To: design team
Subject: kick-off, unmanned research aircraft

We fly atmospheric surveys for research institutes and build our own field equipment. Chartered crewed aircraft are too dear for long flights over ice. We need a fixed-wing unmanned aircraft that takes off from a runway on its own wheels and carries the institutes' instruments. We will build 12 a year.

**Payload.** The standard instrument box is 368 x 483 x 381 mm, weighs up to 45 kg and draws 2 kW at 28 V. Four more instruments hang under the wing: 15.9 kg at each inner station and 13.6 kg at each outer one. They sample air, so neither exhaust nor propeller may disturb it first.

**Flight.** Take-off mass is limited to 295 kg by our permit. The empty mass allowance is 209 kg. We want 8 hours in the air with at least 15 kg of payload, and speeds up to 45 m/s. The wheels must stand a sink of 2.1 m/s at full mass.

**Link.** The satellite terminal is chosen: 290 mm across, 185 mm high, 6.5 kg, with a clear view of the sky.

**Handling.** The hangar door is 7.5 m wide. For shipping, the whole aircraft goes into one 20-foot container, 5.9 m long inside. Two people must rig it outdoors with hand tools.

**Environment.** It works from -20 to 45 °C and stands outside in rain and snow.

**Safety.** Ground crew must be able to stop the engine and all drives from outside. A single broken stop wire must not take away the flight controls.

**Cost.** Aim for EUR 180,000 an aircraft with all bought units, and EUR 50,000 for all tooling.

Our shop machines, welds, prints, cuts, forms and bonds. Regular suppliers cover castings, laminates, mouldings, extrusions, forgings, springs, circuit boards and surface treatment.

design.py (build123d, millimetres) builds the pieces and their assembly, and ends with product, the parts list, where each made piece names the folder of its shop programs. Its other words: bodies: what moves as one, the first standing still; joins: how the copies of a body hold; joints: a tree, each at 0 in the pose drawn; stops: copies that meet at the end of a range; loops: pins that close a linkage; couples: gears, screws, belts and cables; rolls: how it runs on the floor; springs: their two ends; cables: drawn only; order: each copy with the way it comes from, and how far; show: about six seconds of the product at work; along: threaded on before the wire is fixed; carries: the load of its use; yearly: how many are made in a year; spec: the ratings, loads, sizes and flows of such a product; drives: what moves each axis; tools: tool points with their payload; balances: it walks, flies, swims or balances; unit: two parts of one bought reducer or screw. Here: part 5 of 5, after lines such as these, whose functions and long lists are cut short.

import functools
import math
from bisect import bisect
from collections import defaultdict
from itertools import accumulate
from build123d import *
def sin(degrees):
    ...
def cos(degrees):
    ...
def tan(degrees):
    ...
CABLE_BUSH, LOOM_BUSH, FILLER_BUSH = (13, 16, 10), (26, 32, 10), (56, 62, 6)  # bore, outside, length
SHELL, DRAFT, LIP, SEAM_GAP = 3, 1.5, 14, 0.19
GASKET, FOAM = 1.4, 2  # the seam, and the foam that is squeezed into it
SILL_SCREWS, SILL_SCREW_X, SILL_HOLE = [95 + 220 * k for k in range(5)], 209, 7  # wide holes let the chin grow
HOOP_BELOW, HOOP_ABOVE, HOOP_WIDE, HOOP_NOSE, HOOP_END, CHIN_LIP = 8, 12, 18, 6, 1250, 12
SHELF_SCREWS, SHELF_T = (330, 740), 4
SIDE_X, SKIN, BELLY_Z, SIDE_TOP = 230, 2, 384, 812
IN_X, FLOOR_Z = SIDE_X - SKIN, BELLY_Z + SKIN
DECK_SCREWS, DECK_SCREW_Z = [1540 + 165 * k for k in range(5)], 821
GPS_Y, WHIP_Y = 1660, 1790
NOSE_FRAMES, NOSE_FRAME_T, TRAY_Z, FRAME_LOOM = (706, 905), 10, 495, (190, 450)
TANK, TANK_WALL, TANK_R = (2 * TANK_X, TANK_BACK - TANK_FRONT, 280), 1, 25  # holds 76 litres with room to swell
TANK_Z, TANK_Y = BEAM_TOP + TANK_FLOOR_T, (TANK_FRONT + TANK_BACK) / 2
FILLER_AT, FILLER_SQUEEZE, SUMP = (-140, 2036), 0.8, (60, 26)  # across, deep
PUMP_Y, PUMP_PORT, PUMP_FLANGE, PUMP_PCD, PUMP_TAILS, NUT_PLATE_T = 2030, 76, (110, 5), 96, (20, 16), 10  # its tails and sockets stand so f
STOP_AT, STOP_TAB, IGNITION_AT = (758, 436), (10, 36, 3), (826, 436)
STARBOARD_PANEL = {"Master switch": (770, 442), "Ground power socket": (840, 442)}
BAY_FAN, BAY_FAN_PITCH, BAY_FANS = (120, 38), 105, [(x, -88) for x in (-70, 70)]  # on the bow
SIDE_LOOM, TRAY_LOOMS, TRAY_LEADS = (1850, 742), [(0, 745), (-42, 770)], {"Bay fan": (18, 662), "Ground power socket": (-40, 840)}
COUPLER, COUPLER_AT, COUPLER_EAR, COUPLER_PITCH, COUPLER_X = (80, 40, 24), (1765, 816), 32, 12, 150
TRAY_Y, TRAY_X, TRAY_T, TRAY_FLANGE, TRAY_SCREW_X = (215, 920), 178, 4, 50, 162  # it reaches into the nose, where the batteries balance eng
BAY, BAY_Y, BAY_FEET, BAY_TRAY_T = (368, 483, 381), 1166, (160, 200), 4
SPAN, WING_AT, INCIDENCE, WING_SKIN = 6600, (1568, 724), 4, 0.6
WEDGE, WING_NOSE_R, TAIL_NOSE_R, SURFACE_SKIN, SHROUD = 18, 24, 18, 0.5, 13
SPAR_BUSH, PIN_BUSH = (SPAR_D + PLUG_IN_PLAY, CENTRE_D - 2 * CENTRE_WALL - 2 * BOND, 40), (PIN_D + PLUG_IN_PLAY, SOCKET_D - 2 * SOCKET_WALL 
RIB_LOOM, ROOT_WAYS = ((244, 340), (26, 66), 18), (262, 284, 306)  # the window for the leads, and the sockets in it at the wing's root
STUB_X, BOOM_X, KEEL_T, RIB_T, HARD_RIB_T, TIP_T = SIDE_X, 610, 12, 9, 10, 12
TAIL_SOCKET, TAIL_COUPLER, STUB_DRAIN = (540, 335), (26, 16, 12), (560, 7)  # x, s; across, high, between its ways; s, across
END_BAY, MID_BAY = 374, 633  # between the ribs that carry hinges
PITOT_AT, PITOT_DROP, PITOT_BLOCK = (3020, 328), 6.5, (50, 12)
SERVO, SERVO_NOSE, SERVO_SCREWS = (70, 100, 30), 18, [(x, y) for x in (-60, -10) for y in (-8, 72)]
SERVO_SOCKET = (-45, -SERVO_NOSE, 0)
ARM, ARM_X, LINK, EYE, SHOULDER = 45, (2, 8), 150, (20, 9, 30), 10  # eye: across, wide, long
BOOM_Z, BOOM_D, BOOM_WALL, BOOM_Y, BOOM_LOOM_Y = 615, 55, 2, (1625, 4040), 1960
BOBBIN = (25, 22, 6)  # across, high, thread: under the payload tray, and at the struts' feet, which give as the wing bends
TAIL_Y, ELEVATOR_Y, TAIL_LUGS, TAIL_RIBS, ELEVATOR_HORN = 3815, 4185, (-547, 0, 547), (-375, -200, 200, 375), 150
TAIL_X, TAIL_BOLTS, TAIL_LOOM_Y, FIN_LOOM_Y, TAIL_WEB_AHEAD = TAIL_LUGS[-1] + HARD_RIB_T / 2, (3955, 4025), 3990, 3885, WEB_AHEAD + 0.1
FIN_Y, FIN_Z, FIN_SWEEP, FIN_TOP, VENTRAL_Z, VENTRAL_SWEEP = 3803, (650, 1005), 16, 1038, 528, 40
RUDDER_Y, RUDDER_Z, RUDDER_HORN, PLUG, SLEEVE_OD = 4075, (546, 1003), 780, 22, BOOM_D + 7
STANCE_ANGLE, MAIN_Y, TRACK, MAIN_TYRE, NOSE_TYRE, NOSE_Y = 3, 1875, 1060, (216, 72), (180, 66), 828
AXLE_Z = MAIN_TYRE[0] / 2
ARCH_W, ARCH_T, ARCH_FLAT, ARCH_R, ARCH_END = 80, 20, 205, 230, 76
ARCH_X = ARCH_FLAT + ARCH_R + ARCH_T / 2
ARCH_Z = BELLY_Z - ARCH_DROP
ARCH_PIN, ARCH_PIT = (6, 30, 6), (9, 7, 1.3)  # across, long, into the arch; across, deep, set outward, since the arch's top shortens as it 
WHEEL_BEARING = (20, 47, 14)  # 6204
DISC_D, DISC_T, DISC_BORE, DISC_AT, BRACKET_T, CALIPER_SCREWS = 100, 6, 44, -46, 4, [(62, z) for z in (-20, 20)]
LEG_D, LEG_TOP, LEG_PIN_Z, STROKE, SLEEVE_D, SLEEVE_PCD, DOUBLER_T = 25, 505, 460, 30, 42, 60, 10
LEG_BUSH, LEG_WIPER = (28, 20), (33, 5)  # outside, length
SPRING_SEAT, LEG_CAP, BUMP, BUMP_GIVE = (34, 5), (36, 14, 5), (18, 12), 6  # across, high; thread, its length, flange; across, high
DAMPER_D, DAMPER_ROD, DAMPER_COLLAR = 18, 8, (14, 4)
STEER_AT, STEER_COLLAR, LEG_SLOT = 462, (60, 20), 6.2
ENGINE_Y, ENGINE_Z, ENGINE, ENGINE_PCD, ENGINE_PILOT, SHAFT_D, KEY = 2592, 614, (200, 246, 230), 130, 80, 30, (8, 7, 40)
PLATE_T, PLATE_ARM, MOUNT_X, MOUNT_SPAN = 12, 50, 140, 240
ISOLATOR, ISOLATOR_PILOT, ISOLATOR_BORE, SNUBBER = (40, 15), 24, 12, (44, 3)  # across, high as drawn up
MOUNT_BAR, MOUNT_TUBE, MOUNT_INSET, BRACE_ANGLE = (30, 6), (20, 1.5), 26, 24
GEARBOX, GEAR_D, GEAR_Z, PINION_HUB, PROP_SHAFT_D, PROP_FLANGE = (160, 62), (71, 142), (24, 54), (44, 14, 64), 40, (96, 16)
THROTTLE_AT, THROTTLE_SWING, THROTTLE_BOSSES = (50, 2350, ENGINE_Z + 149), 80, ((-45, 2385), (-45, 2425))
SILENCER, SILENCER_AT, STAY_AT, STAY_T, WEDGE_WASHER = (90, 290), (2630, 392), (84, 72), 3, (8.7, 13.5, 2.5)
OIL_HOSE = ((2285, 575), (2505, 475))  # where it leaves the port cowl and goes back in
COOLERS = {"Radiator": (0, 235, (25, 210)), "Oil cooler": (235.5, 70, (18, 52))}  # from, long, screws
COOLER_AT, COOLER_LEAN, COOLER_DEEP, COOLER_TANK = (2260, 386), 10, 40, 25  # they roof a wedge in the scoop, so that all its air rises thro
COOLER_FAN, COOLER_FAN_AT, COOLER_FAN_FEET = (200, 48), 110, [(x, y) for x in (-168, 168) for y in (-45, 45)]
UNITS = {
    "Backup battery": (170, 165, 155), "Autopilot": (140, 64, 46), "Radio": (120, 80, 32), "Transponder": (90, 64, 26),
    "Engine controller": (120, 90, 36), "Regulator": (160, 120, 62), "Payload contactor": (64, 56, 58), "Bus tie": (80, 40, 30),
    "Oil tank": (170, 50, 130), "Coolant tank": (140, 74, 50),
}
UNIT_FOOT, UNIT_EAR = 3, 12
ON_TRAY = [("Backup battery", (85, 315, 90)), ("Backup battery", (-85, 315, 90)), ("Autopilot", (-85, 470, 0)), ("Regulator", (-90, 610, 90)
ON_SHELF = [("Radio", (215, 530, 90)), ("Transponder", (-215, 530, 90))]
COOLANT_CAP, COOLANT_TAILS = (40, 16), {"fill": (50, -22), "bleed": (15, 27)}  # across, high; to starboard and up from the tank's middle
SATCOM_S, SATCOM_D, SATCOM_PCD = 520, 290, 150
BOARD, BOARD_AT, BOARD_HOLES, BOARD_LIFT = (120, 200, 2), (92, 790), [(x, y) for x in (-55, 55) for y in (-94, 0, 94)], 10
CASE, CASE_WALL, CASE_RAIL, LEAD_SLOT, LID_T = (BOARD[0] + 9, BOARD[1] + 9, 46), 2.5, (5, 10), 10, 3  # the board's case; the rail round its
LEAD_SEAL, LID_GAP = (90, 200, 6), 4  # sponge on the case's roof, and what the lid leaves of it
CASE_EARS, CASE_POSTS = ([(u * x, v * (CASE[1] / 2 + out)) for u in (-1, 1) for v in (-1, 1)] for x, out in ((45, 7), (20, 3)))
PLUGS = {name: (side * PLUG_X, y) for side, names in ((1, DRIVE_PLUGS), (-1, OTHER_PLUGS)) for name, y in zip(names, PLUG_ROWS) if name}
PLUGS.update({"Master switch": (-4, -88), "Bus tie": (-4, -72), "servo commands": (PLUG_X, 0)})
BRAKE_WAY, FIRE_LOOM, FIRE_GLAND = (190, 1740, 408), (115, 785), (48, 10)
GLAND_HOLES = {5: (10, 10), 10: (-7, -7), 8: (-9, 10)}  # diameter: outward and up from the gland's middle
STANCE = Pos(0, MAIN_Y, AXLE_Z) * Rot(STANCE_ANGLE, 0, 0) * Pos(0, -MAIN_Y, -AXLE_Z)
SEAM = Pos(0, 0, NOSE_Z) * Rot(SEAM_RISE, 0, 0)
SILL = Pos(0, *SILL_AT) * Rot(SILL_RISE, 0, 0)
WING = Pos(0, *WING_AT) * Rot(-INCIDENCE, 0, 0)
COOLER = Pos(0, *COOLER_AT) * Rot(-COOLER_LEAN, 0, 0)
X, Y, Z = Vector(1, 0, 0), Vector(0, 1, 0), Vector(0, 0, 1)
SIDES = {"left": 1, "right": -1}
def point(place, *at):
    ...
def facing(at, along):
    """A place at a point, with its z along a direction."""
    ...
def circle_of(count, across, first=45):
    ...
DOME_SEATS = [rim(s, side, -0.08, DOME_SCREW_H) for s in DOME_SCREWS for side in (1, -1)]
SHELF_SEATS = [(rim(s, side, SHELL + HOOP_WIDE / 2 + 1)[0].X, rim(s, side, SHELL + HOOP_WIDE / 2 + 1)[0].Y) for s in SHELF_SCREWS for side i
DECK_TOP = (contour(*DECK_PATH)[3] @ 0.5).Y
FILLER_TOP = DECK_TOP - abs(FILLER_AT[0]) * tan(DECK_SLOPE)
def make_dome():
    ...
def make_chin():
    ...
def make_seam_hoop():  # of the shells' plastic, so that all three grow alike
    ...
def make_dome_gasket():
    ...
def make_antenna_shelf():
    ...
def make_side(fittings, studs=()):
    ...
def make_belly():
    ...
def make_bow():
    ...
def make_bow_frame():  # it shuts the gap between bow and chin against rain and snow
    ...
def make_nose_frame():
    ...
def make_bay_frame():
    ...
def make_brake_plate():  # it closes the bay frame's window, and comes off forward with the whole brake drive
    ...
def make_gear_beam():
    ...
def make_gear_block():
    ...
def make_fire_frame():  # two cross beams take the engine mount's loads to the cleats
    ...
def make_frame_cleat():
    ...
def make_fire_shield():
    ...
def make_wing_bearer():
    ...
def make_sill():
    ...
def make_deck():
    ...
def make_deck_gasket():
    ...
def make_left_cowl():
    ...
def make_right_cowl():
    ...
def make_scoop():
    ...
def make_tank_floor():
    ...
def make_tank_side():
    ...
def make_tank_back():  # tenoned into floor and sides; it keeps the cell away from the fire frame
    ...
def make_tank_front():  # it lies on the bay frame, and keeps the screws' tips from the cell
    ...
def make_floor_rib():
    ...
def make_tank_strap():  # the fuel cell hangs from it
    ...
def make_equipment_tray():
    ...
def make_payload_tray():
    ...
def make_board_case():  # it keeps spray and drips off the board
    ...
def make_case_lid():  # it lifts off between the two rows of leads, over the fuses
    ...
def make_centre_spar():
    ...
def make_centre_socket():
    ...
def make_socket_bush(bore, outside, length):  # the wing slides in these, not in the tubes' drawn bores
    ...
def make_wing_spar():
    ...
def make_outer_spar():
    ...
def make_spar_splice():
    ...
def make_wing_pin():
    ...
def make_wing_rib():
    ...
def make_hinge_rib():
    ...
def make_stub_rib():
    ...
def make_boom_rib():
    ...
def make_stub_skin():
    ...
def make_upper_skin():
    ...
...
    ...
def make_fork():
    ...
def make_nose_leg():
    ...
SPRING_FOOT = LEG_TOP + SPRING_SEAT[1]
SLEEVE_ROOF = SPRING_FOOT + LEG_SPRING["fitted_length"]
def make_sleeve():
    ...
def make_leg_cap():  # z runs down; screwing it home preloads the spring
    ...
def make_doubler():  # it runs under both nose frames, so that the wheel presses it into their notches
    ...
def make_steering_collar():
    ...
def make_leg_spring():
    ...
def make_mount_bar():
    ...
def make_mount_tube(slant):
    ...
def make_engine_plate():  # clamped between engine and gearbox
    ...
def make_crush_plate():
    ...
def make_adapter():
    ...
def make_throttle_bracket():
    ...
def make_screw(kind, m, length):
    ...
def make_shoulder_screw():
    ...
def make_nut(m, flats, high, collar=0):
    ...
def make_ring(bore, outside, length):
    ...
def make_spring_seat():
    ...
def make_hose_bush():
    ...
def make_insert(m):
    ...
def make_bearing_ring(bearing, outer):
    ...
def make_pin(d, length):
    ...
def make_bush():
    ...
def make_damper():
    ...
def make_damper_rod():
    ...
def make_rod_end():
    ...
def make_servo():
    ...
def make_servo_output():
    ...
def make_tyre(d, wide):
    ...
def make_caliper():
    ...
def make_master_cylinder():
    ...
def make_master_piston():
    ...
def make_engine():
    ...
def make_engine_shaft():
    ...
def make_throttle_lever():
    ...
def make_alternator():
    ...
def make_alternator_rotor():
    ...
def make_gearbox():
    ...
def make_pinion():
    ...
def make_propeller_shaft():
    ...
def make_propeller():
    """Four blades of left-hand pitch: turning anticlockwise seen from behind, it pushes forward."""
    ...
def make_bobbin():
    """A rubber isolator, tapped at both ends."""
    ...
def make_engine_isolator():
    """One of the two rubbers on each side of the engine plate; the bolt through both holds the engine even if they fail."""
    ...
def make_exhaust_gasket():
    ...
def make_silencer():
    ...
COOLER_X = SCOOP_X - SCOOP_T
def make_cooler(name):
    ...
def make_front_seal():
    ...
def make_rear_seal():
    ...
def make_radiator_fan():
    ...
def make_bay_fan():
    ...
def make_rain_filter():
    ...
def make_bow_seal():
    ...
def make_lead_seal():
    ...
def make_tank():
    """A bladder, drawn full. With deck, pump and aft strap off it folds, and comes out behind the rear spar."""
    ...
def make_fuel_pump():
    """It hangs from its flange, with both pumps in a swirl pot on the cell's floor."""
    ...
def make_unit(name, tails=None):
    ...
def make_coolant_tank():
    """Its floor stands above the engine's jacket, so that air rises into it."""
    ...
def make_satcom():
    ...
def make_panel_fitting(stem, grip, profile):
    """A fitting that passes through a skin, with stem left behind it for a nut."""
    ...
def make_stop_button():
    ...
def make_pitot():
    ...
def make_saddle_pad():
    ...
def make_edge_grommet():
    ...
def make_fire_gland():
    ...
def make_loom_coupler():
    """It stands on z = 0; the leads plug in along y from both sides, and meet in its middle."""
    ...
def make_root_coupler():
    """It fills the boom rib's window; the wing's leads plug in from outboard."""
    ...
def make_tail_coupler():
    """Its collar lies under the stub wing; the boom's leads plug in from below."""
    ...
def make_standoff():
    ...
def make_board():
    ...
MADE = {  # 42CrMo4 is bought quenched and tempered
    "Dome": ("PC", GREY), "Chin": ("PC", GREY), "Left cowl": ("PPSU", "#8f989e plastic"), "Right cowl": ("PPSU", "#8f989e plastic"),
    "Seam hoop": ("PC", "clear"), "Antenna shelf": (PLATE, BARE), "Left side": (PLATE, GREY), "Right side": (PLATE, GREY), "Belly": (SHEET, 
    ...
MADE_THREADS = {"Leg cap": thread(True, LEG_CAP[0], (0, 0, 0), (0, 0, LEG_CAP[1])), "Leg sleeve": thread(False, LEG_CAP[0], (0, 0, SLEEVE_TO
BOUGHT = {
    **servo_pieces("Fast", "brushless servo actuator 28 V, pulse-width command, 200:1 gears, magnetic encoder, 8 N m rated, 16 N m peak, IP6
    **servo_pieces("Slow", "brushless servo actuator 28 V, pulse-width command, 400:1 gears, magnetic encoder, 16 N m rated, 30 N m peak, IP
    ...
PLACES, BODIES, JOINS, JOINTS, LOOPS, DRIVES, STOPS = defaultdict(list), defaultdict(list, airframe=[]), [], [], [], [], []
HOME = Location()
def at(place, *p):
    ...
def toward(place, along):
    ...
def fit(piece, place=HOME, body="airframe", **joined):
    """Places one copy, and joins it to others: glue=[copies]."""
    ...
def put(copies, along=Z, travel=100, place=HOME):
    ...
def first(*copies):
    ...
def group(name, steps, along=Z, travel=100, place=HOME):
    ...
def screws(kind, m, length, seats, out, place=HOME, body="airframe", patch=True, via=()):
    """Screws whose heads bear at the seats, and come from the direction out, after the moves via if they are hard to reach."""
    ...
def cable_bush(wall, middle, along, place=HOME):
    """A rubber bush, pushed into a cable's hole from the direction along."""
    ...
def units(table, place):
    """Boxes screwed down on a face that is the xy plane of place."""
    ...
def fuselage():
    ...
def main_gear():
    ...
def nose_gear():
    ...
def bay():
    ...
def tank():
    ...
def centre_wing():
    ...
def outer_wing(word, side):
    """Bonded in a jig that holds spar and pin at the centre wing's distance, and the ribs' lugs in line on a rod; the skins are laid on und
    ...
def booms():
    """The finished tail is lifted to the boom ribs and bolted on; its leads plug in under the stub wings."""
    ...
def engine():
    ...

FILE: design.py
def nose():
    chin = fit("Chin", SEAM)
    seats = [Vector(x * SILL_SCREW_X, s, SHELL) for s in SILL_SCREWS for x in (1, -1)]
    steps = put(chin, Z, 60, SILL) + put([fit("Washer M5", SILL * Pos(seat)) for seat in seats], Z, 10, SILL) + screws("Button", 5, 12, [seat + Z for seat in seats], Z, SILL)
    top = Pos(0, 0, TRAY_Z + TRAY_T)
    board = top * Pos(*BOARD_AT, BOARD_LIFT)
    tray = first(fit("Equipment tray", Pos(0, 0, TRAY_Z))) + units(ON_TRAY, top) + put([fit("Standoff", board * Pos(x, y, -BOARD_LIFT)) for x, y in BOARD_HOLES], Z, 10)
    tray += put([fit("Loom bush", Pos(x, y, TRAY_Z - 3), glue=["Equipment tray-1"]) for x, y in TRAY_LOOMS], Z, 15)
    for x, y in TRAY_LEADS.values():
        tray += cable_bush("Equipment tray-1", (x, y, TRAY_Z + TRAY_T / 2), Z)
    tray += put(fit("Distribution board", board), Z, 10) + screws("Button", 3, 6, [(x, y, BOARD[2]) for x, y in BOARD_HOLES], Z, board)
    foot, roof, lid = (top * Pos(*BOARD_AT, z) for z in (0, CASE[2], CASE[2] + LID_GAP))
    case = fit("Board case", foot)
    hood = first(case) + put([fit("Insert M4", lid * Pos(x, y, 0), press=[case]) for x, y in CASE_POSTS], Z, 15) + put(fit("Lead seal", roof, glue=[case]), Z, 15)
    tray += group("board case", hood, Z, 60) + screws("Button", 4, 8, [(x, y, UNIT_FOOT) for x, y in CASE_EARS], Z, foot)
    tray += put(fit("Case lid", lid), Z, 10) + screws("Button", 4, 10, [(x, y, LID_T) for x, y in CASE_POSTS], Z, lid)
    steps += group("equipment tray", tray, Z, 260) + screws("Button", 5, 12, [(x * TRAY_SCREW_X, y + NOSE_FRAME_T / 2, 0) for x in (1, -1) for y in NOSE_FRAMES], Z, top)
    hoop = fit("Seam hoop", SEAM, glue=[chin])
    ring = first(hoop) + put([fit("Insert M5", SEAM * Pos(x, s, HOOP_ABOVE), press=[hoop]) for x, s in SHELF_SEATS], Z, 15, SEAM)  # melted in
    for seat, out in DOME_SEATS:
        ring += put(fit("Insert M4", SEAM * facing(seat - out * (SHELL + 0.8), out), press=[hoop]), out, 15, SEAM)
    steps += group("seam hoop", ring, Z, 30, SEAM) + put(fit("Dome gasket", SEAM * Pos(0, 0, -GASKET / 2), glue=[chin]), Z, 30, SEAM)
    shelf, face = SEAM * Pos(0, 0, HOOP_ABOVE), SEAM * Pos(0, 0, HOOP_ABOVE + SHELF_T)
    deck = first(fit("Antenna shelf", shelf)) + put(fit("Satellite antenna", face * Pos(0, SATCOM_S, 0)), Z, 20, SEAM)
    deck += screws("Button", 5, 12, [(x, SATCOM_S + y, 0) for x, y in circle_of(4, SATCOM_PCD)], -Z, shelf) + units(ON_SHELF, face)
    return steps + group("antenna shelf", deck, Z, 30, SEAM) + screws("Button", 5, 12, [(x, s, 0) for x, s in SHELF_SEATS], Z, face)


def covers():
    aerials = [Pos(0, y, DECK_TOP) for y in (GPS_Y, WHIP_Y)]
    deck = first(fit("Deck")) + put([fit(name, place) for name, place in zip(("GNSS antenna", "Whip antenna"), aerials)], Z, 20)
    deck += put([fit("Thin nut M12", place * facing((0, 0, -SKIN - 0.1), -Z)) for place in aerials], -Z, 20)
    deck += put(fit("Filler bush", Pos(*FILLER_AT, FILLER_TOP + 1 - FILLER_BUSH[2]), glue=["Deck-1"]), -Z, 15) + put(fit("Deck gasket", glue=["Deck-1"]), -Y, 10)
    steps = group("deck", deck, Z, 60)
    for x in (1, -1):
        steps += screws("Button", 4, 8, [(x * SIDE_X, y, DECK_SCREW_Z) for y in DECK_SCREWS], x * X)
    steps += put(fit("Dome", SEAM), Z, 260, SEAM)
    for seat, out in DOME_SEATS:
        steps += screws("Button", 4, 12, [seat], out, SEAM)
    return steps


ORDER = fuselage() + nose_gear() + bay() + tank() + centre_wing() + main_gear() + engine() + nose() + booms() + outer_wing("left", 1) + outer_wing("right", -1) + covers()


# ---------------------------------------------------------------- cables and hoses

CABLES = []
WIRE, POWER, HOSE = "black rubber", "#c8581e rubber", "#232323 rubber"


def cable(d, finish, *corners):
    """Straight runs between corners, which are rounded to three and a half diameters."""
    corners = [Vector(p) for p in corners]
    legs = [b - a for a, b in zip(corners, corners[1:])]
    through = [(corners[0], legs[0])]
    for k, (corner, a, b) in enumerate(zip(corners[1:], legs, legs[1:])):
        reach = min(3.5 * d * tan(a.get_angle(b) / 2) + 1, a.length * (0.49 if k else 0.95), b.length * (0.49 if k < len(legs) - 2 else 0.95))
        through += [(corner - a.normalized() * reach, a), (corner + b.normalized() * reach, b)]
    CABLES.append({"d": d, "finish": finish, "through": [["airframe", at(HOME, *p), toward(HOME, along.normalized())] for p, along in [*through, (corners[-1], legs[-1])]]})


def lead(piece, start, along, length, copy=0):
    """Where a lead leaves a piece, and its first corner."""
    place = STANCE.inverse() * PLACES[piece][copy]
    return [point(place, *start), point(place, *(Vector(start) + along * length))]


def socket(unit, end, length=40, along=Z, copy=0):
    """A lead from one of a unit's two sockets: straight out, or sideways from an angled plug."""
    return lead(unit, Vector(end * UNITS[unit][0] / 4, 0, UNITS[unit][2] + 8) + along * (0 if along == Z else 9), along, length, copy)


def plug(name, z):
    return lead("Distribution board", (*PLUGS[name], BOARD[2]), Z, z - TRAY_Z - TRAY_T - BOARD_LIFT - BOARD[2])


def servo_lead(name, length=22):
    piece, copy = next(drive["by"][0] for drive in DRIVES if drive["joint"] == f"{name} servo").split("-")
    return lead(piece, Vector(SERVO_SOCKET) + Y * 3, -Y, length + 3, int(copy) - 1)[::-1]


def trunk(name, side, column, row, end=1560):
    """From the board along the wall above the sill, clear of the payload, and through the bay frame."""
    x, rise = side * (192 + 8 * column), 9 * row
    start = plug(name, 640 + rise)
    y = 912 - 7 * (2 - column)
    across = [(start[1].X, y, 665 + rise), (x, y, 665 + rise)] if side < 0 else [(x, y, 645 + rise)]
    return [*start, *across, (x, 1440, 800 + rise), (x, end, 800 + rise)]


def to_coupler(d, name, side, column, row, s, h):
    """Lays the lead from the board to the coupler, and starts the one that goes on over the main spar and out through the side."""
    x, z, mouth = side * (COUPLER_X + COUPLER_PITCH * column), COUPLER_AT[1] + COUPLER_PITCH * (row - 0.5), point(WING, 0, s, h)
    cable(d, WIRE, *trunk(name, side, column, row), (x, 1680, z), (x, COUPLER_AT[0], z))
    return [(x, COUPLER_AT[0], z), (x, mouth.Y, z), (x, mouth.Y, mouth.Z), (side * 300, mouth.Y, mouth.Z)]


def through_gland(d, side, start, end):
    u, v = GLAND_HOLES[d]
    return [(side * (FIRE_LOOM[0] + u), y, FIRE_LOOM[1] + v) for y in (start, end)]


def pump_tail(x, y, z):
    """Where a lead or hose leaves the fuel module, and its first corner at a height."""
    top = PUMP_FLANGE[1] + PUMP_TAILS[1]
    return lead("Fuel pump", (x * PUMP_TAILS[0], y * PUMP_TAILS[0], top), Z, z - TANK_Z - TANK[2] - top)


def wing_lead(d, name, side, column, *end):
    """From the board to a load in the outer wing; it parts at the root, where it has 150 of slack in the first bay."""
    root = [point(WING, side * (BOOM_X + x), ROOT_WAYS[column], sum(RIB_LOOM[1]) / 2) for x in (-110, 0, 90)]
    cable(d, WIRE, *to_coupler(d, name, side, column, 0, 274, 31 + 6 * column), *root[:2])
    cable(d, WIRE, *root[1:], *end)

def electrics():
    for word, side in SIDES.items():
        for column, (name, s) in enumerate((("flap", 258), ("aileron", 265))):
            end = servo_lead(f"{word} {name}", 30)
            wing_lead(5, f"{word} {name}", side, column, *(point(WING, x, s, 42 + 7 * column) for x in (side * 950, end[0].X - side * 60)), *end)
        for column, name in enumerate([f"{word} rudder", "elevator"][:1 + (side > 0)]):
            x, z = side * BOOM_X, BOOM_Z + 3 - 6 * column
            drop = [point(WING, side * (TAIL_SOCKET[0] + TAIL_COUPLER[2] * (0.5 - column)), TAIL_SOCKET[1], h) for h in (36 + 6 * column, TAIL_COUPLER[1] / 2, -45)]
            boom = [(drop[2].X - side * 10, BOOM_LOOM_Y, z), (x + side * 5, BOOM_LOOM_Y, z)]
            end = servo_lead(name, RUDDER_Y - LINK - SERVO_NOSE - FIN_LOOM_Y if column == 0 else ELEVATOR_Y - LINK - SERVO_NOSE - TAIL_LOOM_Y)
            tail = [(x, FIN_LOOM_Y, z)] if column == 0 else [(x + 8, 3900, BOOM_Z - 11), (x + 8, TAIL_BOLTS[0], BOOM_Z - 11), (x + 8, TAIL_LOOM_Y, BOOM_Z), (x - 80, TAIL_LOOM_Y, BOOM_Z)]
            cable(4.5, WIRE, *to_coupler(4.5, name, side, column, 1, 283, 34 + 6 * column), *drop[:2])
            cable(4.5, WIRE, *drop[1:], *boom, *tail, *end)
    wing_lead(4, "Pitot tube", 1, 2, point(WING, PITOT_AT[0] - 80, 300, 48), *lead("Pitot tube", (0, 0, -18), -Z, 30)[::-1])
    (x0, y0), (x1, y1), end = *TRAY_LOOMS, servo_lead("nose steering", 36)
    cable(5, WIRE, *plug("nose steering", 586), (80, 727.5, 586), (45, 727.5, 586), (x0 + 6, y0, 586), (x0 + 6, y0, 450), (end[0].X, 790, end[0].Z), *end)
    cable(5, WIRE, *plug("brake", 575), (196, 900, 552), (205, 1000, 530), (205, 1430, 460), *servo_lead("brake", 47))
    cable(5, WIRE, *trunk("throttle", 1, 1, 2), (100, 1700, 830), (100, 1990, 830), *through_gland(5, 1, 2150, 2345), (95, 2345, 724), (60, 2314, 724), (THROTTLE_AT[0] + SERVO_SOCKET[0], 2314, 724), *servo_lead("throttle", 18))
    cable(8, WIRE, *trunk("Radiator fan", 1, 0, 2), (85, 1700, 830), (85, 1990, 830), *through_gland(8, 1, 2150, 2330), (115, 2330, 560), (95, 2330, 500), *lead("Radiator fan", (0, 0, COOLER_FAN[1]), Z, 30)[::-1])
    for column, (name, x) in enumerate((("Fuel pump", 1), ("Standby pump", -1))):
        cable(5, WIRE, *trunk(name, -1, column, 2), *((-85 - 15 * column, y, 830) for y in (1700, 1900 + 30 * column)), *pump_tail(x, -1, 830)[::-1])
    cable(5, WIRE, *trunk("Engine controller", -1, 2, 1)[:-2], (-208, 1330, 772), (-208, 1420, 772), (-145, 1420, 720), *socket("Engine controller", -1, 35)[::-1])
    cable(10, WIRE, *socket("Engine controller", 1, 35), (-110, 1420, 735), (-110, 1560, 735), (-110, 1690, 815), (-70, 1990, 815), *through_gland(10, -1, 2150, 2380), (-80, 2450, 765), (-80, 2450, 705))
    cable(10, POWER, *lead("Regulator", (30, -60, 40), -Y, 60), (186, 640, 570), (186, 900, 570), (205, 1000, 570), (205, 1400, 690), (150, 1470, 735), (120, 1560, 735), (110, 1690, 815), (70, 1990, 815), *through_gland(10, 1, 2150, 2300), (70, 2300, 720), (70, 2300, ENGINE_Z + 42))
    cable(12, POWER, *socket("Regulator", 1, 45), *socket("Payload contactor", -1, 49)[::-1])
    cable(10, POWER, *socket("Regulator", -1, 38), *socket("Bus tie", -1, 70)[::-1])
    cable(10, POWER, *socket("Bus tie", 1, 72), *plug("Bus tie", 609)[::-1])
    cable(10, POWER, *socket("Backup battery", -1, 38, copy=1), *socket("Backup battery", -1, 38)[::-1])
    cable(10, POWER, *lead("Master switch", (0, 0, 40), Z, 20)[:1], (x1, y1 - 6, 442), (x1, y1 - 6, 650), *socket("Backup battery", 1, 80, X, 1)[::-1])
    cable(10, POWER, (-IN_X + 40, y1 + 12, 442), (x1, y1 + 6, 442), (x1, y1 + 6, 590), (20, 688, 590), *plug("Master switch", 590)[::-1])
    cable(12, POWER, *lead("Ground power socket", (0, 0, 30), Z, TRAY_LEADS["Ground power socket"][0] + IN_X - 30), *lead("Payload contactor", (-10, -28, 48), -Y, 47)[::-1])
    cable(4, WIRE, *plug("Autopilot", 632), *socket("Autopilot", 1, 79)[::-1])
    cable(7, WIRE, *plug("servo commands", 595), (158, 740, 595), (158, 470, 595), *lead("Autopilot", (70, 0, 26), X, 55)[::-1])
    cable(5, WIRE, *plug("Payload contactor", 580), (56, 866, 580), (-30, 866, 580), *lead("Payload contactor", (16, -28, 40), -Y, 25)[::-1])
    cable(5, WIRE, *plug("Bay fan", 577), (20, 760, 577), (18, 700, 560), *((*TRAY_LEADS["Bay fan"], z) for z in (560, 470)), lead("Bay fan", (-52, 42, BAY_FAN[1]), Z, 1, 1)[0])
    cable(4, WIRE, *(p for copy in (0, 1) for p in lead("Bay fan", (40 - 80 * copy, 48, BAY_FAN[1]), Z, 20, copy)[::1 - 2 * copy]))
    for k, name in ((-1, "first stop loop"), (1, "second stop loop")):
        cable(4, WIRE, *plug(name, 585 + 5 * k), (x0 - 5, y0 + 4 * k, 585 + 5 * k), (x0 - 5, y0 + 4 * k, STOP_AT[1] + 4 * k), *lead("Stop button", (-4 * k, 0, -SKIN - 14), -Z, 60)[::-1])
    for k in (-1, 1):  # a kill loop for each ignition
        cable(4, WIRE, *lead("Stop button", (0, 6 * k, -SKIN - 14), -Z, 30), *lead("Ignition switch", (-3, 2.5 * k, -SKIN - 14), -Z, 30)[::-1])
        way_aft = [(FRAME_LOOM[0], y, FRAME_LOOM[1] + 4 * k) for y in (NOSE_FRAMES[1] - 25, NOSE_FRAMES[1] + 35)]
        cable(4, WIRE, *lead("Ignition switch", (3, 2.5 * k, -SKIN - 14), -Z, 24), *way_aft, (195, 1000, 490 + 4 * k), (195, 1420, 595 + 4 * k), *lead("Engine controller", (0, 4 * k - 25, UNITS["Engine controller"][2]), Z, 43)[::-1])
    for name, x in (("Radio", 150), ("Transponder", -150), ("Satellite antenna", 60)):
        end = socket(name, 1, 25) if name in UNITS else lead(name, (60, 50, 24), Z, 22)
        over = point(SEAM.inverse(), *end[1]).Z
        cable(5, WIRE, *plug(name, 620), point(SEAM, x, 700, -40), point(SEAM, x, 700, over), *end[::-1])
    cable(4, WIRE, *socket("Autopilot", -1, 75), (-208, 912, 692), (-208, 1440, 827), (-208, 1560, 827), *lead("GNSS antenna", (0, 0, -SKIN - 14), -Z, 25)[::-1])
    cable(4, WIRE, *socket("Radio", -1, 50), point(SEAM, 215, 790, 95), (208, 1440, 827), (208, 1560, 827), (60, 1700, 822), *lead("Whip antenna", (0, 0, -SKIN - 14), -Z, 25)[::-1])


def cooler_port(x, y, length):
    """Where a hose leaves a cooler's side tank, and its first corner."""
    return [point(COOLER, x * (COOLER_X - COOLER_TANK / 2), y, COOLER_DEEP + z) for z in (0, length)]


def hoses():
    cable(8, HOSE, *pump_tail(-1, 1, 795), *through_gland(8, -1, 2195, 2450), (-75, 2500, 755), (-28, 2500, 755))
    cable(5, HOSE, *pump_tail(1, 1, 820), (-125, 2160, 820), *through_gland(5, -1, 2200, 2470), (-75, 2516, 772), (-23, 2516, 772))
    (y0, z0), (y1, z1), oil = *OIL_HOSE, sum(COOLERS["Oil cooler"][:2]) - 35
    cable(8, HOSE, (218, y0, z0), (268, y0, z0), (244, 2370, z0), (246, y1, z1), (168, y1, z1), *cooler_port(1, oil, 30)[::-1])
    cable(8, HOSE, *cooler_port(-1, oil, 40), (-168, 2540, 570), (-94, 2540, 570))
    cable(8, HOSE, *socket("Oil tank", 1, 62), (98, 2455, 672))
    fill, bleed = ((*COOLANT_TAILS[tail], UNITS["Coolant tank"][2] + 8) for tail in ("fill", "bleed"))
    cable(12, HOSE, *lead("Coolant tank", fill, Z, 50), (-107, 2420, 722), (-107, 2472, 670), (-107, 2472, ENGINE_Z - 10))
    cable(6, HOSE, *lead("Coolant tank", bleed, Z, 133), (-COOLANT_TAILS["bleed"][0], 2445.5, ENGINE_Z + ENGINE[2] / 2))
    for x, along, (end_x, y) in ((-1, 195, (108, 2472)), (1, 125, (95, 2415))):
        cable(19, HOSE, *cooler_port(x, along, 50), (x * 168, y, ENGINE_Z - 40), (x * end_x, y, ENGINE_Z - 40))
    for k, side in enumerate(SIDES.values()):
        x, y, z = side * BRAKE_WAY[0], *BRAKE_WAY[1:]
        start = lead("Master cylinder", (6 * side, 148, 0), Y, 20 + 8 * k)
        edge, port = MAIN_Y - ARCH_W / 2 - 4, MAIN_Y + CALIPER_SCREWS[0][0] + 4
        arch = [(side * (ARCH_FLAT + (ARCH_R - 4) * sin(a)), edge, ARCH_Z - ARCH_T / 2 - ARCH_R + (ARCH_R - 4) * cos(a)) for a in range(15, 76, 15)]
        caliper = [(side * (ARCH_X - ARCH_T - 12), edge, 165), (side * (ARCH_X - ARCH_T - 12), port - 4, 170), (side * (ARCH_X + 14), port, 175), (side * (ARCH_X + 14), port, AXLE_Z + 30)]
        cable(5, HOSE, *start, (start[1].X, 1430, z), *([(x, 1430, z)] * (side > 0)), (x, 1480, z), (x, y, z), (x, y, BELLY_Z - 22), *arch, *caliper)


electrics()
hoses()

# Rails
#   Alternator, three phases of 150 V 18 A, 4.2 kW: 10 mm lead (3 x 2.5 mm2) to the regulator. The engine is cranked at the crush plate by an outside 48 V starter.
#   Main bus, 28 V 150 A from the regulator or 100 A from the ground power socket: 12 mm leads (2 x 10 mm2) to the payload contactor (2 kW, 72 A), which the autopilot switches over CAN; its second socket gives the payload power and CAN.
#   Board's bus, 28 V 37 A peak: 10 mm lead (2 x 6 mm2) from the main bus through the bus tie and its 50 A fuse. When the engine is throttled the tie feeds up to 30 A back to the payload, and opens before the batteries run low.
#   Backup, two batteries of 24 V 20 Ah side by side, floats on the board's bus behind the master switch and a 40 A fuse: over an hour without the alternator.
#   Drive bus, 28 V 32 A peak, behind relays and soft-start transistors in series. Each of two loops has its own fuse, lead and contact of the stop button, and holds one relay and one transistor stage.
#   The button cuts servos, engine controller and fuel pumps even if a relay has welded; one broken loop cuts nothing; the autopilot reads the point between relays and transistors, and so finds a stuck one before flight.
#   Ignition: each of the two ignitions has its own kill loop from the engine controller (4 mm leads), with one contact of the button and one of the key switch beside it in series.
#   Button or key opens both loops and so cuts the coils' feed, whatever the board does; one broken loop leaves the other ignition firing.
# Loads, each with its own plug-in fuse and four-pole plug on the board, which is varnished and lies in a sealed case; wing and tail leads part under the deck, and again at the wing's root or under the stub wing
#   Ten servos with driver and encoder built in, 2 A peak, 3 A fuse, each on a command line of its own from the autopilot (7 mm lead, 12 cores): 5 mm leads to ailerons, flaps, steering, brake and throttle, 4.5 mm through the booms to rudders and elevator.
#   On CAN at 125 kbit/s, which bears stubs of 6 m: autopilot 0.2 A and pitot tube 1.4 A (4 mm leads); satellite terminal 3.2 A, radio 1.1 A, transponder 0.4 A, contactor 0.3 A, standby pump with the tank's sender and valve 2.7 A, engine controller 2.1 A (5 mm leads).
#   The engine controller's 10 mm loom goes on to ignition, injector, speed and heat sensors. Main fuel pump 2.1 A and two bay fans 2.1 A: 5 mm leads. Radiator fan 3.6 A: 8 mm fire-sleeved lead. Aerials: 4 mm coaxial.
# Fluids; each hose ends on a unit whose ports and passages are left undrawn
#   Fuel: two flooded pumps on the cell's floor, shut-off valve, 8 mm feed to the injector, and 5 mm return through the module's 3 bar regulator, which keeps the rail cool and purged. Water gathers in the sump at the floor's lowest end.
#   Oil: tank, outside hose, cooler, engine, tank. Brakes: master cylinder to both calipers.
#   Coolant: engine, radiator, the engine's pump, through bores of 13 at 20 litres a minute; the header tank, above the engine, fills it through the 12 mm hose, and the top of the jacket bleeds into it through the 6 mm hose.
#   Engine air: the scoop's 360 x 82 mouth, up through 0.09 m2 of cores (0.8 kg/s in the climb, the fan on the ground), past engine and silencer, and out at the cowling's open back.
#   Bay air: two fans in the bow draw 400 m3/h through rain filters, and blow it past regulator and payload and out at the belly's slots, 19 K warmer at full load; they keep the tank's vapour out of the bay.


def copies(piece, shape):
    return [place * shape for place in PLACES[piece]]


if __name__ == "__main__":
    assembly = Compound(children=[
        *copies("Dome", make_dome()),  # Dome
        *copies("Chin", make_chin()),  # Chin
        *copies("Left cowl", make_left_cowl()),  # Left cowl
        *copies("Right cowl", make_right_cowl()),  # Right cowl
        *copies("Seam hoop", make_seam_hoop()),  # Seam hoop
        *copies("Antenna shelf", make_antenna_shelf()),  # Antenna shelf
        *copies("Left side", make_side([STOP_AT], [IGNITION_AT])),  # Left side
        *copies("Right side", make_side(STARBOARD_PANEL.values())),  # Right side
        *copies("Belly", make_belly()),  # Belly
        *copies("Bow", make_bow()),  # Bow
        *copies("Bow frame", make_bow_frame()),  # Bow frame
        *copies("Nose frame", make_nose_frame()),  # Nose frame
        *copies("Bay frame", make_bay_frame()),  # Bay frame
        *copies("Gear beam", make_gear_beam()),  # Gear beam
        *copies("Gear block", make_gear_block()),  # Gear block
        *copies("Fire frame", make_fire_frame()),  # Fire frame
        *copies("Frame cleat", make_frame_cleat()),  # Frame cleat
        *copies("Brake plate", make_brake_plate()),  # Brake plate
        *copies("Fire shield", make_fire_shield()),  # Fire shield
        *copies("Wing bearer", make_wing_bearer()),  # Wing bearer
        *copies("Sill", make_sill()),  # Sill
        *copies("Deck", make_deck()),  # Deck
        *copies("Scoop", make_scoop()),  # Scoop
        *copies("Tank floor", make_tank_floor()),  # Tank floor
        *copies("Tank side", make_tank_side()),  # Tank side
        *copies("Tank back", make_tank_back()),  # Tank back
        *copies("Tank front", make_tank_front()),  # Tank front
        *copies("Floor rib", make_floor_rib()),  # Floor rib
        *copies("Tank strap", make_tank_strap()),  # Tank strap
        *copies("Equipment tray", make_equipment_tray()),  # Equipment tray
        *copies("Payload tray", make_payload_tray()),  # Payload tray
        *copies("Board case", make_board_case()),  # Board case
        *copies("Case lid", make_case_lid()),  # Case lid
        *copies("Centre spar", make_centre_spar()),  # Centre spar
        *copies("Centre socket", make_centre_socket()),  # Centre socket
        *copies("Spar bush", make_socket_bush(*SPAR_BUSH)),  # Spar bush
        *copies("Pin bush", make_socket_bush(*PIN_BUSH)),  # Pin bush
        *copies("Wing spar", make_wing_spar()),  # Wing spar
        *copies("Outer spar", make_outer_spar()),  # Outer spar
        *copies("Spar splice", make_spar_splice()),  # Spar splice
        *copies("Wing pin", make_wing_pin()),  # Wing pin
        *copies("Wing rib", make_wing_rib()),  # Wing rib
        *copies("Hinge rib", make_hinge_rib()),  # Hinge rib
        *copies("Stub rib", make_stub_rib()),  # Stub rib
        *copies("Boom rib", make_boom_rib()),  # Boom rib
        *copies("Stub skin", make_stub_skin()),  # Stub skin
        *copies("Upper wing skin", make_upper_skin()),  # Upper wing skin
        *copies("Nose strap", make_nose_strap()),  # Nose strap
        *copies("Skin core", make_skin_core()),  # Skin core
        *copies("Left wing skin", make_lower_skin()),  # Left wing skin
        *copies("Right wing skin", make_lower_skin(-1)),  # Right wing skin
        *copies("Short rear spar", make_rear_spar(END_BAY)),  # Short rear spar
        *copies("Long rear spar", make_rear_spar(MID_BAY)),  # Long rear spar
        *copies("Tip cap", make_tip_cap()),  # Tip cap
        *copies("Left flap", make_flap()),  # Left flap
        *copies("Right flap", make_flap(-1)),  # Right flap
        *copies("Left aileron", make_aileron()),  # Left aileron
        *copies("Right aileron", make_aileron(-1)),  # Right aileron
        *copies("Elevator", make_elevator()),  # Elevator
        *copies("Rudder", make_rudder()),  # Rudder
        *copies("Flap rib", make_surface_rib(WING_NOSE_R)),  # Flap rib
        *copies("Rudder rib", make_surface_rib(TAIL_NOSE_R)),  # Rudder rib
        *copies("Stub edge strip", make_edge_strip("Stub")),  # Stub edge strip
        *copies("Flap edge strip", make_edge_strip("Flap")),  # Flap edge strip
        *copies("Aileron edge strip", make_edge_strip("Aileron")),  # Aileron edge strip
        *copies("Elevator edge strip", make_edge_strip("Elevator")),  # Elevator edge strip
        *copies("Rudder edge strip", make_edge_strip("Rudder")),  # Rudder edge strip
        *copies("Flap fairing", make_flap_fairing()),  # Flap fairing
        *copies("Wing horn", make_horn(WING_NOSE_R, WEDGE / 2)),  # Wing horn
        *copies("Tail horn", make_horn(TAIL_NOSE_R, 0)),  # Tail horn
        *copies("Wing hinge rod", make_hinge_rod("wing")),  # Wing hinge rod
        *copies("Elevator hinge rod", make_hinge_rod("elevator")),  # Elevator hinge rod
        *copies("Rudder hinge rod", make_hinge_rod("rudder")),  # Rudder hinge rod
        *copies("Pitot block", make_pitot_block()),  # Pitot block
        *copies("Hatch", make_hatch()),  # Hatch
        *copies("Hatch ledge", make_hatch_ledge()),  # Hatch ledge
        *copies("Pushrod", make_pushrod()),  # Pushrod
        *copies("Pylon rail", make_pylon_rail()),  # Pylon rail
        *copies("Pylon fairing", make_pylon_fairing()),  # Pylon fairing
        *copies("Boom", make_boom()),  # Boom
        *copies("Boom nose", make_boom_nose()),  # Boom nose
        *copies("Boom collar", make_boom_collar()),  # Boom collar
        *copies("Front strut", make_strut(STRUT_EYES[0])),  # Front strut
        *copies("Rear strut", make_strut(STRUT_EYES[1])),  # Rear strut
        *copies("Left strut foot", make_strut_foot()),  # Left strut foot
        *copies("Right strut foot", make_strut_foot(-1)),  # Right strut foot
        *copies("Tailplane skin", make_tailplane_skin()),  # Tailplane skin
        *copies("Tail rib", make_tail_rib()),  # Tail rib
        *copies("Tail hinge rib", make_tail_hinge_rib()),  # Tail hinge rib
        *copies("Tailplane spar", make_tail_spar(2 * TAIL_X, TAIL_LUGS)),  # Tailplane spar
        *copies("Fin spar", make_tail_spar(FIN_Z[1] - FIN_Z[0])),  # Fin spar
        *copies("Fin skin", make_fin_skin()),  # Fin skin
        *copies("Left tail fitting", make_tail_fitting()),  # Left tail fitting
        *copies("Right tail fitting", make_tail_fitting(-1)),  # Right tail fitting
        *copies("Fin cap", make_fin_cap()),  # Fin cap
        *copies("Tail sleeve", make_tail_sleeve()),  # Tail sleeve
        *copies("Tail skid", make_tail_skid()),  # Tail skid
        *copies("Gear arch", make_arch()),  # Gear arch
        *copies("Arch cover", make_arch_cover()),  # Arch cover
        *copies("Radius block", make_radius_block()),  # Radius block
        *copies("Saddle", make_saddle()),  # Saddle
        *copies("Wheel hub", make_hub()),  # Wheel hub
        *copies("Wheel rim", make_rim()),  # Wheel rim
        *copies("Brake disc", make_brake_disc()),  # Brake disc
        *copies("Caliper bracket", make_caliper_bracket()),  # Caliper bracket
        *copies("Main axle", make_main_axle()),  # Main axle
        *copies("Nose axle", make_nose_axle()),  # Nose axle
        *copies("Wheel spacer", make_ring(*SPACERS["wheel"])),  # Wheel spacer
        *copies("Fork spacer", make_ring(*SPACERS["fork"])),  # Fork spacer
        *copies("Disc spacer", make_ring(*SPACERS["disc"])),  # Disc spacer
        *copies("Nose fork", make_fork()),  # Nose fork
        *copies("Nose leg", make_nose_leg()),  # Nose leg
        *copies("Leg sleeve", make_sleeve()),  # Leg sleeve
        *copies("Gear doubler", make_doubler()),  # Gear doubler
        *copies("Steering collar", make_steering_collar()),  # Steering collar
        *copies("Leg spring", make_leg_spring()),  # Leg spring
        *copies("Spring seat", make_spring_seat()),  # Spring seat
        *copies("Leg cap", make_leg_cap()),  # Leg cap
        *copies("Mount bar", make_mount_bar()),  # Mount bar
        *copies("Mount tube", make_mount_tube(0)),  # Mount tube
        *copies("Mount brace", make_mount_tube(BRACE_ANGLE)),  # Mount brace
        *copies("Engine plate", make_engine_plate()),  # Engine plate
        *copies("Crush plate", make_crush_plate()),  # Crush plate
        *copies("Alternator adapter", make_adapter()),  # Alternator adapter
        *copies("Throttle bracket", make_throttle_bracket()),  # Throttle bracket
        *copies("Distribution board", make_board()),  # Distribution board
        *copies("Fast servo", make_servo()),  # Fast servo
        *copies("Fast servo arm", make_servo_output()),  # Fast servo arm
        *copies("Slow servo", make_servo()),  # Slow servo
        *copies("Slow servo arm", make_servo_output()),  # Slow servo arm
        *copies("Rod end", make_rod_end()),  # Rod end
        *copies("Shoulder screw", make_shoulder_screw()),  # Shoulder screw
        *copies("Hinge bush", make_bush()),  # Hinge bush
        *copies("Leg bush", make_ring(LEG_D + 0.03, LEG_BUSH[0] + 0.04, LEG_BUSH[1])),  # Leg bush
        *copies("Leg wiper", make_ring(LEG_D - 0.05, LEG_WIPER[0] + 0.04, LEG_WIPER[1])),  # Leg wiper
        *copies("Main tyre", make_tyre(*MAIN_TYRE)),  # Main tyre
        *copies("Nose tyre", make_tyre(*NOSE_TYRE)),  # Nose tyre
        *copies("Brake caliper", make_caliper()),  # Brake caliper
        *copies("Master cylinder", make_master_cylinder()),  # Master cylinder
        *copies("Master piston", make_master_piston()),  # Master piston
        *copies("Engine", make_engine()),  # Engine
        *copies("Engine shaft", make_engine_shaft()),  # Engine shaft
        *copies("Throttle lever", make_throttle_lever()),  # Throttle lever
        *copies("Alternator", make_alternator()),  # Alternator
        *copies("Alternator rotor", make_alternator_rotor()),  # Alternator rotor
        *copies("Gearbox", make_gearbox()),  # Gearbox
        *copies("Gearbox pinion", make_pinion()),  # Gearbox pinion
        *copies("Propeller shaft", make_propeller_shaft()),  # Propeller shaft
        *copies("Propeller", make_propeller()),  # Propeller
        *copies("Engine isolator", make_engine_isolator()),  # Engine isolator
        *copies("Isolator sleeve", make_ring(8.4, ISOLATOR_BORE, PLATE_T + 2 * ISOLATOR[1])),  # Isolator sleeve
        *copies("Snubbing washer", make_ring(8.4, *SNUBBER)),  # Snubbing washer
        *copies("Payload isolator", make_bobbin()),  # Payload isolator
        *copies("Strut isolator", make_bobbin()),  # Strut isolator
        *copies("Leg damper", make_damper()),  # Leg damper
        *copies("Leg damper rod", make_damper_rod()),  # Leg damper rod
        *copies("Bump rubber", make_ring(DAMPER_ROD, *BUMP)),  # Bump rubber
        *copies("Silencer", make_silencer()),  # Silencer
        *copies("Exhaust gasket", make_exhaust_gasket()),  # Exhaust gasket
        *copies("Wedge washer", make_ring(*WEDGE_WASHER)),  # Wedge washer
        *copies("Radiator", make_cooler("Radiator")),  # Radiator
        *copies("Oil cooler", make_cooler("Oil cooler")),  # Oil cooler
        *copies("Radiator fan", make_radiator_fan()),  # Radiator fan
        *copies("Front duct seal", make_front_seal()),  # Front duct seal
        *copies("Rear duct seal", make_rear_seal()),  # Rear duct seal
        *copies("Bay fan", make_bay_fan()),  # Bay fan
        *copies("Rain filter", make_rain_filter()),  # Rain filter
        *copies("Lead seal", make_lead_seal()),  # Lead seal
        *copies("Fuel tank", make_tank()),  # Fuel tank
        *copies("Cable bush", make_ring(*CABLE_BUSH)),  # Cable bush
        *copies("Hose bush", make_hose_bush()),  # Hose bush
        *copies("Loom bush", make_ring(*LOOM_BUSH)),  # Loom bush
        *copies("Filler bush", make_ring(*FILLER_BUSH)),  # Filler bush
        *copies("Edge grommet", make_edge_grommet()),  # Edge grommet
        *copies("Fire gland", make_fire_gland()),  # Fire gland
        *copies("Saddle pad", make_saddle_pad()),  # Saddle pad
        *copies("Dome gasket", make_dome_gasket()),  # Dome gasket
        *copies("Deck gasket", make_deck_gasket()),  # Deck gasket
        *copies("Bow seal", make_bow_seal()),  # Bow seal
        *copies("Loom coupler", make_loom_coupler()),  # Loom coupler
        *copies("Root coupler", make_root_coupler()),  # Root coupler
        *copies("Tail coupler", make_tail_coupler()),  # Tail coupler
        *copies("Backup battery", make_unit("Backup battery")),  # Backup battery
        *copies("Autopilot", make_unit("Autopilot")),  # Autopilot
        *copies("Radio", make_unit("Radio")),  # Radio
        *copies("Transponder", make_unit("Transponder")),  # Transponder
        *copies("Engine controller", make_unit("Engine controller")),  # Engine controller
        *copies("Regulator", make_unit("Regulator")),  # Regulator
        *copies("Payload contactor", make_unit("Payload contactor")),  # Payload contactor
        *copies("Bus tie", make_unit("Bus tie")),  # Bus tie
        *copies("Fuel pump", make_fuel_pump()),  # Fuel pump
        *copies("Oil tank", make_unit("Oil tank")),  # Oil tank
        *copies("Coolant tank", make_coolant_tank()),  # Coolant tank
        *copies("Satellite antenna", make_satcom()),  # Satellite antenna
        *copies("Stop button", make_stop_button()),  # Stop button
        *copies("Ignition switch", make_panel_fitting(12, SKIN, [(17, 0), (17, 3), (11, 3), (11, 7)])),  # Ignition switch
        *copies("Master switch", make_panel_fitting(22, SKIN, [(44, 0), (44, 40)])),  # Master switch
        *copies("Ground power socket", make_panel_fitting(22, SKIN, [(36, 0), (36, 30)])),  # Ground power socket
        *copies("Panel nut", make_nut(22, 27, 5)),  # Panel nut
        *copies("GNSS antenna", make_panel_fitting(12, SKIN, [(24, 0), (24, 1), (76, 1), (72, 10), (40, 17)])),  # GNSS antenna
        *copies("Whip antenna", make_panel_fitting(12, SKIN, [(22, 0), (22, 6), (12, 26), (4, 30), (3, 82)])),  # Whip antenna
        *copies("Pitot tube", make_pitot()),  # Pitot tube
        *copies("Standoff", make_standoff()),  # Standoff
        *copies("Wheel bearing inner", make_bearing_ring(WHEEL_BEARING, False)),  # Wheel bearing inner
        *copies("Wheel bearing outer", make_bearing_ring(WHEEL_BEARING, True)),  # Wheel bearing outer
        *copies("Jam nut", make_nut(6, 10, 3)),  # Jam nut
        *copies("Thin nut M12", make_nut(12, 18, 6)),  # Thin nut M12
        *copies("Lock nut M5", make_nut(5, 8, 4.7, 1.5)),  # Lock nut M5
        *copies("Lock nut M8", make_nut(8, 13, 6.8, 2.4)),  # Lock nut M8
        *copies("Axle nut", make_nut(14, 21, 12.8, 4.2)),  # Axle nut
        *copies("Axle washer", make_ring(15, 28, 2.5)),  # Axle washer
        *copies("Wide washer", make_ring(6.4, 18, 1.6)),  # Wide washer
        *copies("Steering pin", make_pin(6, STEER_COLLAR[0])),  # Steering pin
        *copies("Arch pin", make_pin(*ARCH_PIN[:2])),  # Arch pin
        *copies("Thin nut M10", make_nut(10, 16, 5)),  # Thin nut M10
        *copies("Washer M5", make_ring(5.3, 10, 1)),  # Washer M5
        *copies("Insert M4", make_insert(4)),  # Insert M4
        *copies("Insert M5", make_insert(5)),  # Insert M5
        *copies("Button screw M3x6 with locking patch", make_screw("Button", 3, 6)),  # Button screw M3x6 with locking patch
        *copies("Button screw M3x12 with locking patch", make_screw("Button", 3, 12)),  # Button screw M3x12 with locking patch
        *copies("Button screw M4x8 with locking patch", make_screw("Button", 4, 8)),  # Button screw M4x8 with locking patch
        *copies("Button screw M4x10 with locking patch", make_screw("Button", 4, 10)),  # Button screw M4x10 with locking patch
        *copies("Button screw M4x12 with locking patch", make_screw("Button", 4, 12)),  # Button screw M4x12 with locking patch
        *copies("Button screw M4x16 with locking patch", make_screw("Button", 4, 16)),  # Button screw M4x16 with locking patch
        *copies("Button screw M4x30 with locking patch", make_screw("Button", 4, 30)),  # Button screw M4x30 with locking patch
        *copies("Button screw M5x10 with locking patch", make_screw("Button", 5, 10)),  # Button screw M5x10 with locking patch
        *copies("Button screw M5x12 with locking patch", make_screw("Button", 5, 12)),  # Button screw M5x12 with locking patch
        *copies("Button screw M5x16 with locking patch", make_screw("Button", 5, 16)),  # Button screw M5x16 with locking patch
        *copies("Button screw M5x20 with locking patch", make_screw("Button", 5, 20)),  # Button screw M5x20 with locking patch
        *copies("Button screw M5x25 with locking patch", make_screw("Button", 5, 25)),  # Button screw M5x25 with locking patch
        *copies("Button screw M6x8 with locking patch", make_screw("Button", 6, 8)),  # Button screw M6x8 with locking patch
        *copies("Button screw M6x10 with locking patch", make_screw("Button", 6, 10)),  # Button screw M6x10 with locking patch
        *copies("Button screw M6x16 with locking patch", make_screw("Button", 6, 16)),  # Button screw M6x16 with locking patch
        *copies("Cap screw M5x25 with locking patch", make_screw("Cap", 5, 25)),  # Cap screw M5x25 with locking patch
        *copies("Cap screw M6x16 with locking patch", make_screw("Cap", 6, 16)),  # Cap screw M6x16 with locking patch
        *copies("Cap screw M6x20 with locking patch", make_screw("Cap", 6, 20)),  # Cap screw M6x20 with locking patch
        *copies("Cap screw M6x35 with locking patch", make_screw("Cap", 6, 35)),  # Cap screw M6x35 with locking patch
        *copies("Cap screw M6x70 with locking patch", make_screw("Cap", 6, 70)),  # Cap screw M6x70 with locking patch
        *copies("Cap screw M6x100 with locking patch", make_screw("Cap", 6, 100)),  # Cap screw M6x100 with locking patch
        *copies("Cap screw M8x16", make_screw("Cap", 8, 16)),  # Cap screw M8x16
        *copies("Cap screw M8x20 with locking patch", make_screw("Cap", 8, 20)),  # Cap screw M8x20 with locking patch
        *copies("Cap screw M8x22", make_screw("Cap", 8, 22)),  # Cap screw M8x22
        *copies("Cap screw M8x25 with locking patch", make_screw("Cap", 8, 25)),  # Cap screw M8x25 with locking patch
        *copies("Cap screw M8x35", make_screw("Cap", 8, 35)),  # Cap screw M8x35
        *copies("Cap screw M8x50 with locking patch", make_screw("Cap", 8, 50)),  # Cap screw M8x50 with locking patch
        *copies("Cap screw M8x65", make_screw("Cap", 8, 65)),  # Cap screw M8x65
        *copies("Cap screw M8x90 with locking patch", make_screw("Cap", 8, 90)),  # Cap screw M8x90 with locking patch
    ])

product = {
    "name": "Fixed-wing research unmanned aircraft",
    "yearly": 12,
    "pieces": {
        **{name: {"folder": name.lower().replace(" ", "_"), "material": material, "finish": finish, **({"threads": [MADE_THREADS[name]]} if name in MADE_THREADS else {})} for name, (material, finish) in MADE.items()},
        **BOUGHT,
        **{name: {"bought": f"{'ISO4762' if name.startswith('Cap') else 'ISO7380'} {name.split()[2]}"} for name in PLACES if " screw M" in name},
    },
    "bodies": dict(BODIES),
    "joins": JOINS,
    "joints": JOINTS,
    "stops": STOPS,
    "loops": LOOPS,
    "couples": [{"follows": "propeller", "drive": "engine", "ratio": -GEAR_D[0] / GEAR_D[1], "between": ["Propeller shaft-1", "Gearbox pinion-1"], "unit": True}],
    "springs": [{"copy": "Leg spring-1", "from": ["airframe", at(HOME, 0, NOSE_Y, SLEEVE_ROOF)], "to": ["nose stroke", at(HOME, 0, NOSE_Y, SPRING_FOOT)]}],
    "rolls": {"along": [0, -1, 0], "wheels": [["left wheel", "Main tyre-1"], ["right wheel", "Main tyre-2"], ["nose wheel", "Nose tyre-1"]]},
    "drives": DRIVES,
    "tools": [{"on": "Payload tray-1", "at": at(HOME, 0, BAY_Y, FLOOR_Z + BOBBIN[1] + BAY_TRAY_T), "payload_kg": 45}],
    "carries": [{"on": ["Payload tray-1"], "newtons": 442}, {"on": ["Pylon rail-1", "Pylon rail-3"], "newtons": 312}, {"on": ["Pylon rail-2", "Pylon rail-4"], "newtons": 267}],
    "balances": True,  # it flies
    "cables": CABLES,
    "order": ORDER,
    "show": [
        {"move": {"left aileron servo": 20, "right aileron servo": -20, "elevator servo": 25, "left rudder servo": 25, "right rudder servo": 25, "nose steering servo": 30}, "seconds": 1},
        {"move": {"left aileron servo": -20, "right aileron servo": 20, "elevator servo": -25, "left rudder servo": -25, "right rudder servo": -25, "nose steering servo": -30, "engine": -720}, "seconds": 1.2},
        {"move": {"left aileron servo": 0, "right aileron servo": 0, "elevator servo": 0, "left rudder servo": 0, "right rudder servo": 0, "nose steering servo": 0, "left flap servo": -26, "right flap servo": -26, "throttle servo": 80, "engine": -2160}, "seconds": 1.2},
        {"move": {"engine": -6480, "roll": 1500, "elevator servo": 15}, "seconds": 2, "steady": True},
        {"move": {"engine": -7200, "roll": 1700, "throttle servo": 0, "brake servo": -20, "elevator servo": 0}, "seconds": 0.8},
    ],
    "spec": {"size": [SPAN, 4300, None], "grams": 209000, "volts": 28, "use": "aircraft, vehicle, outdoor", "celsius": [-20, 45]},
}
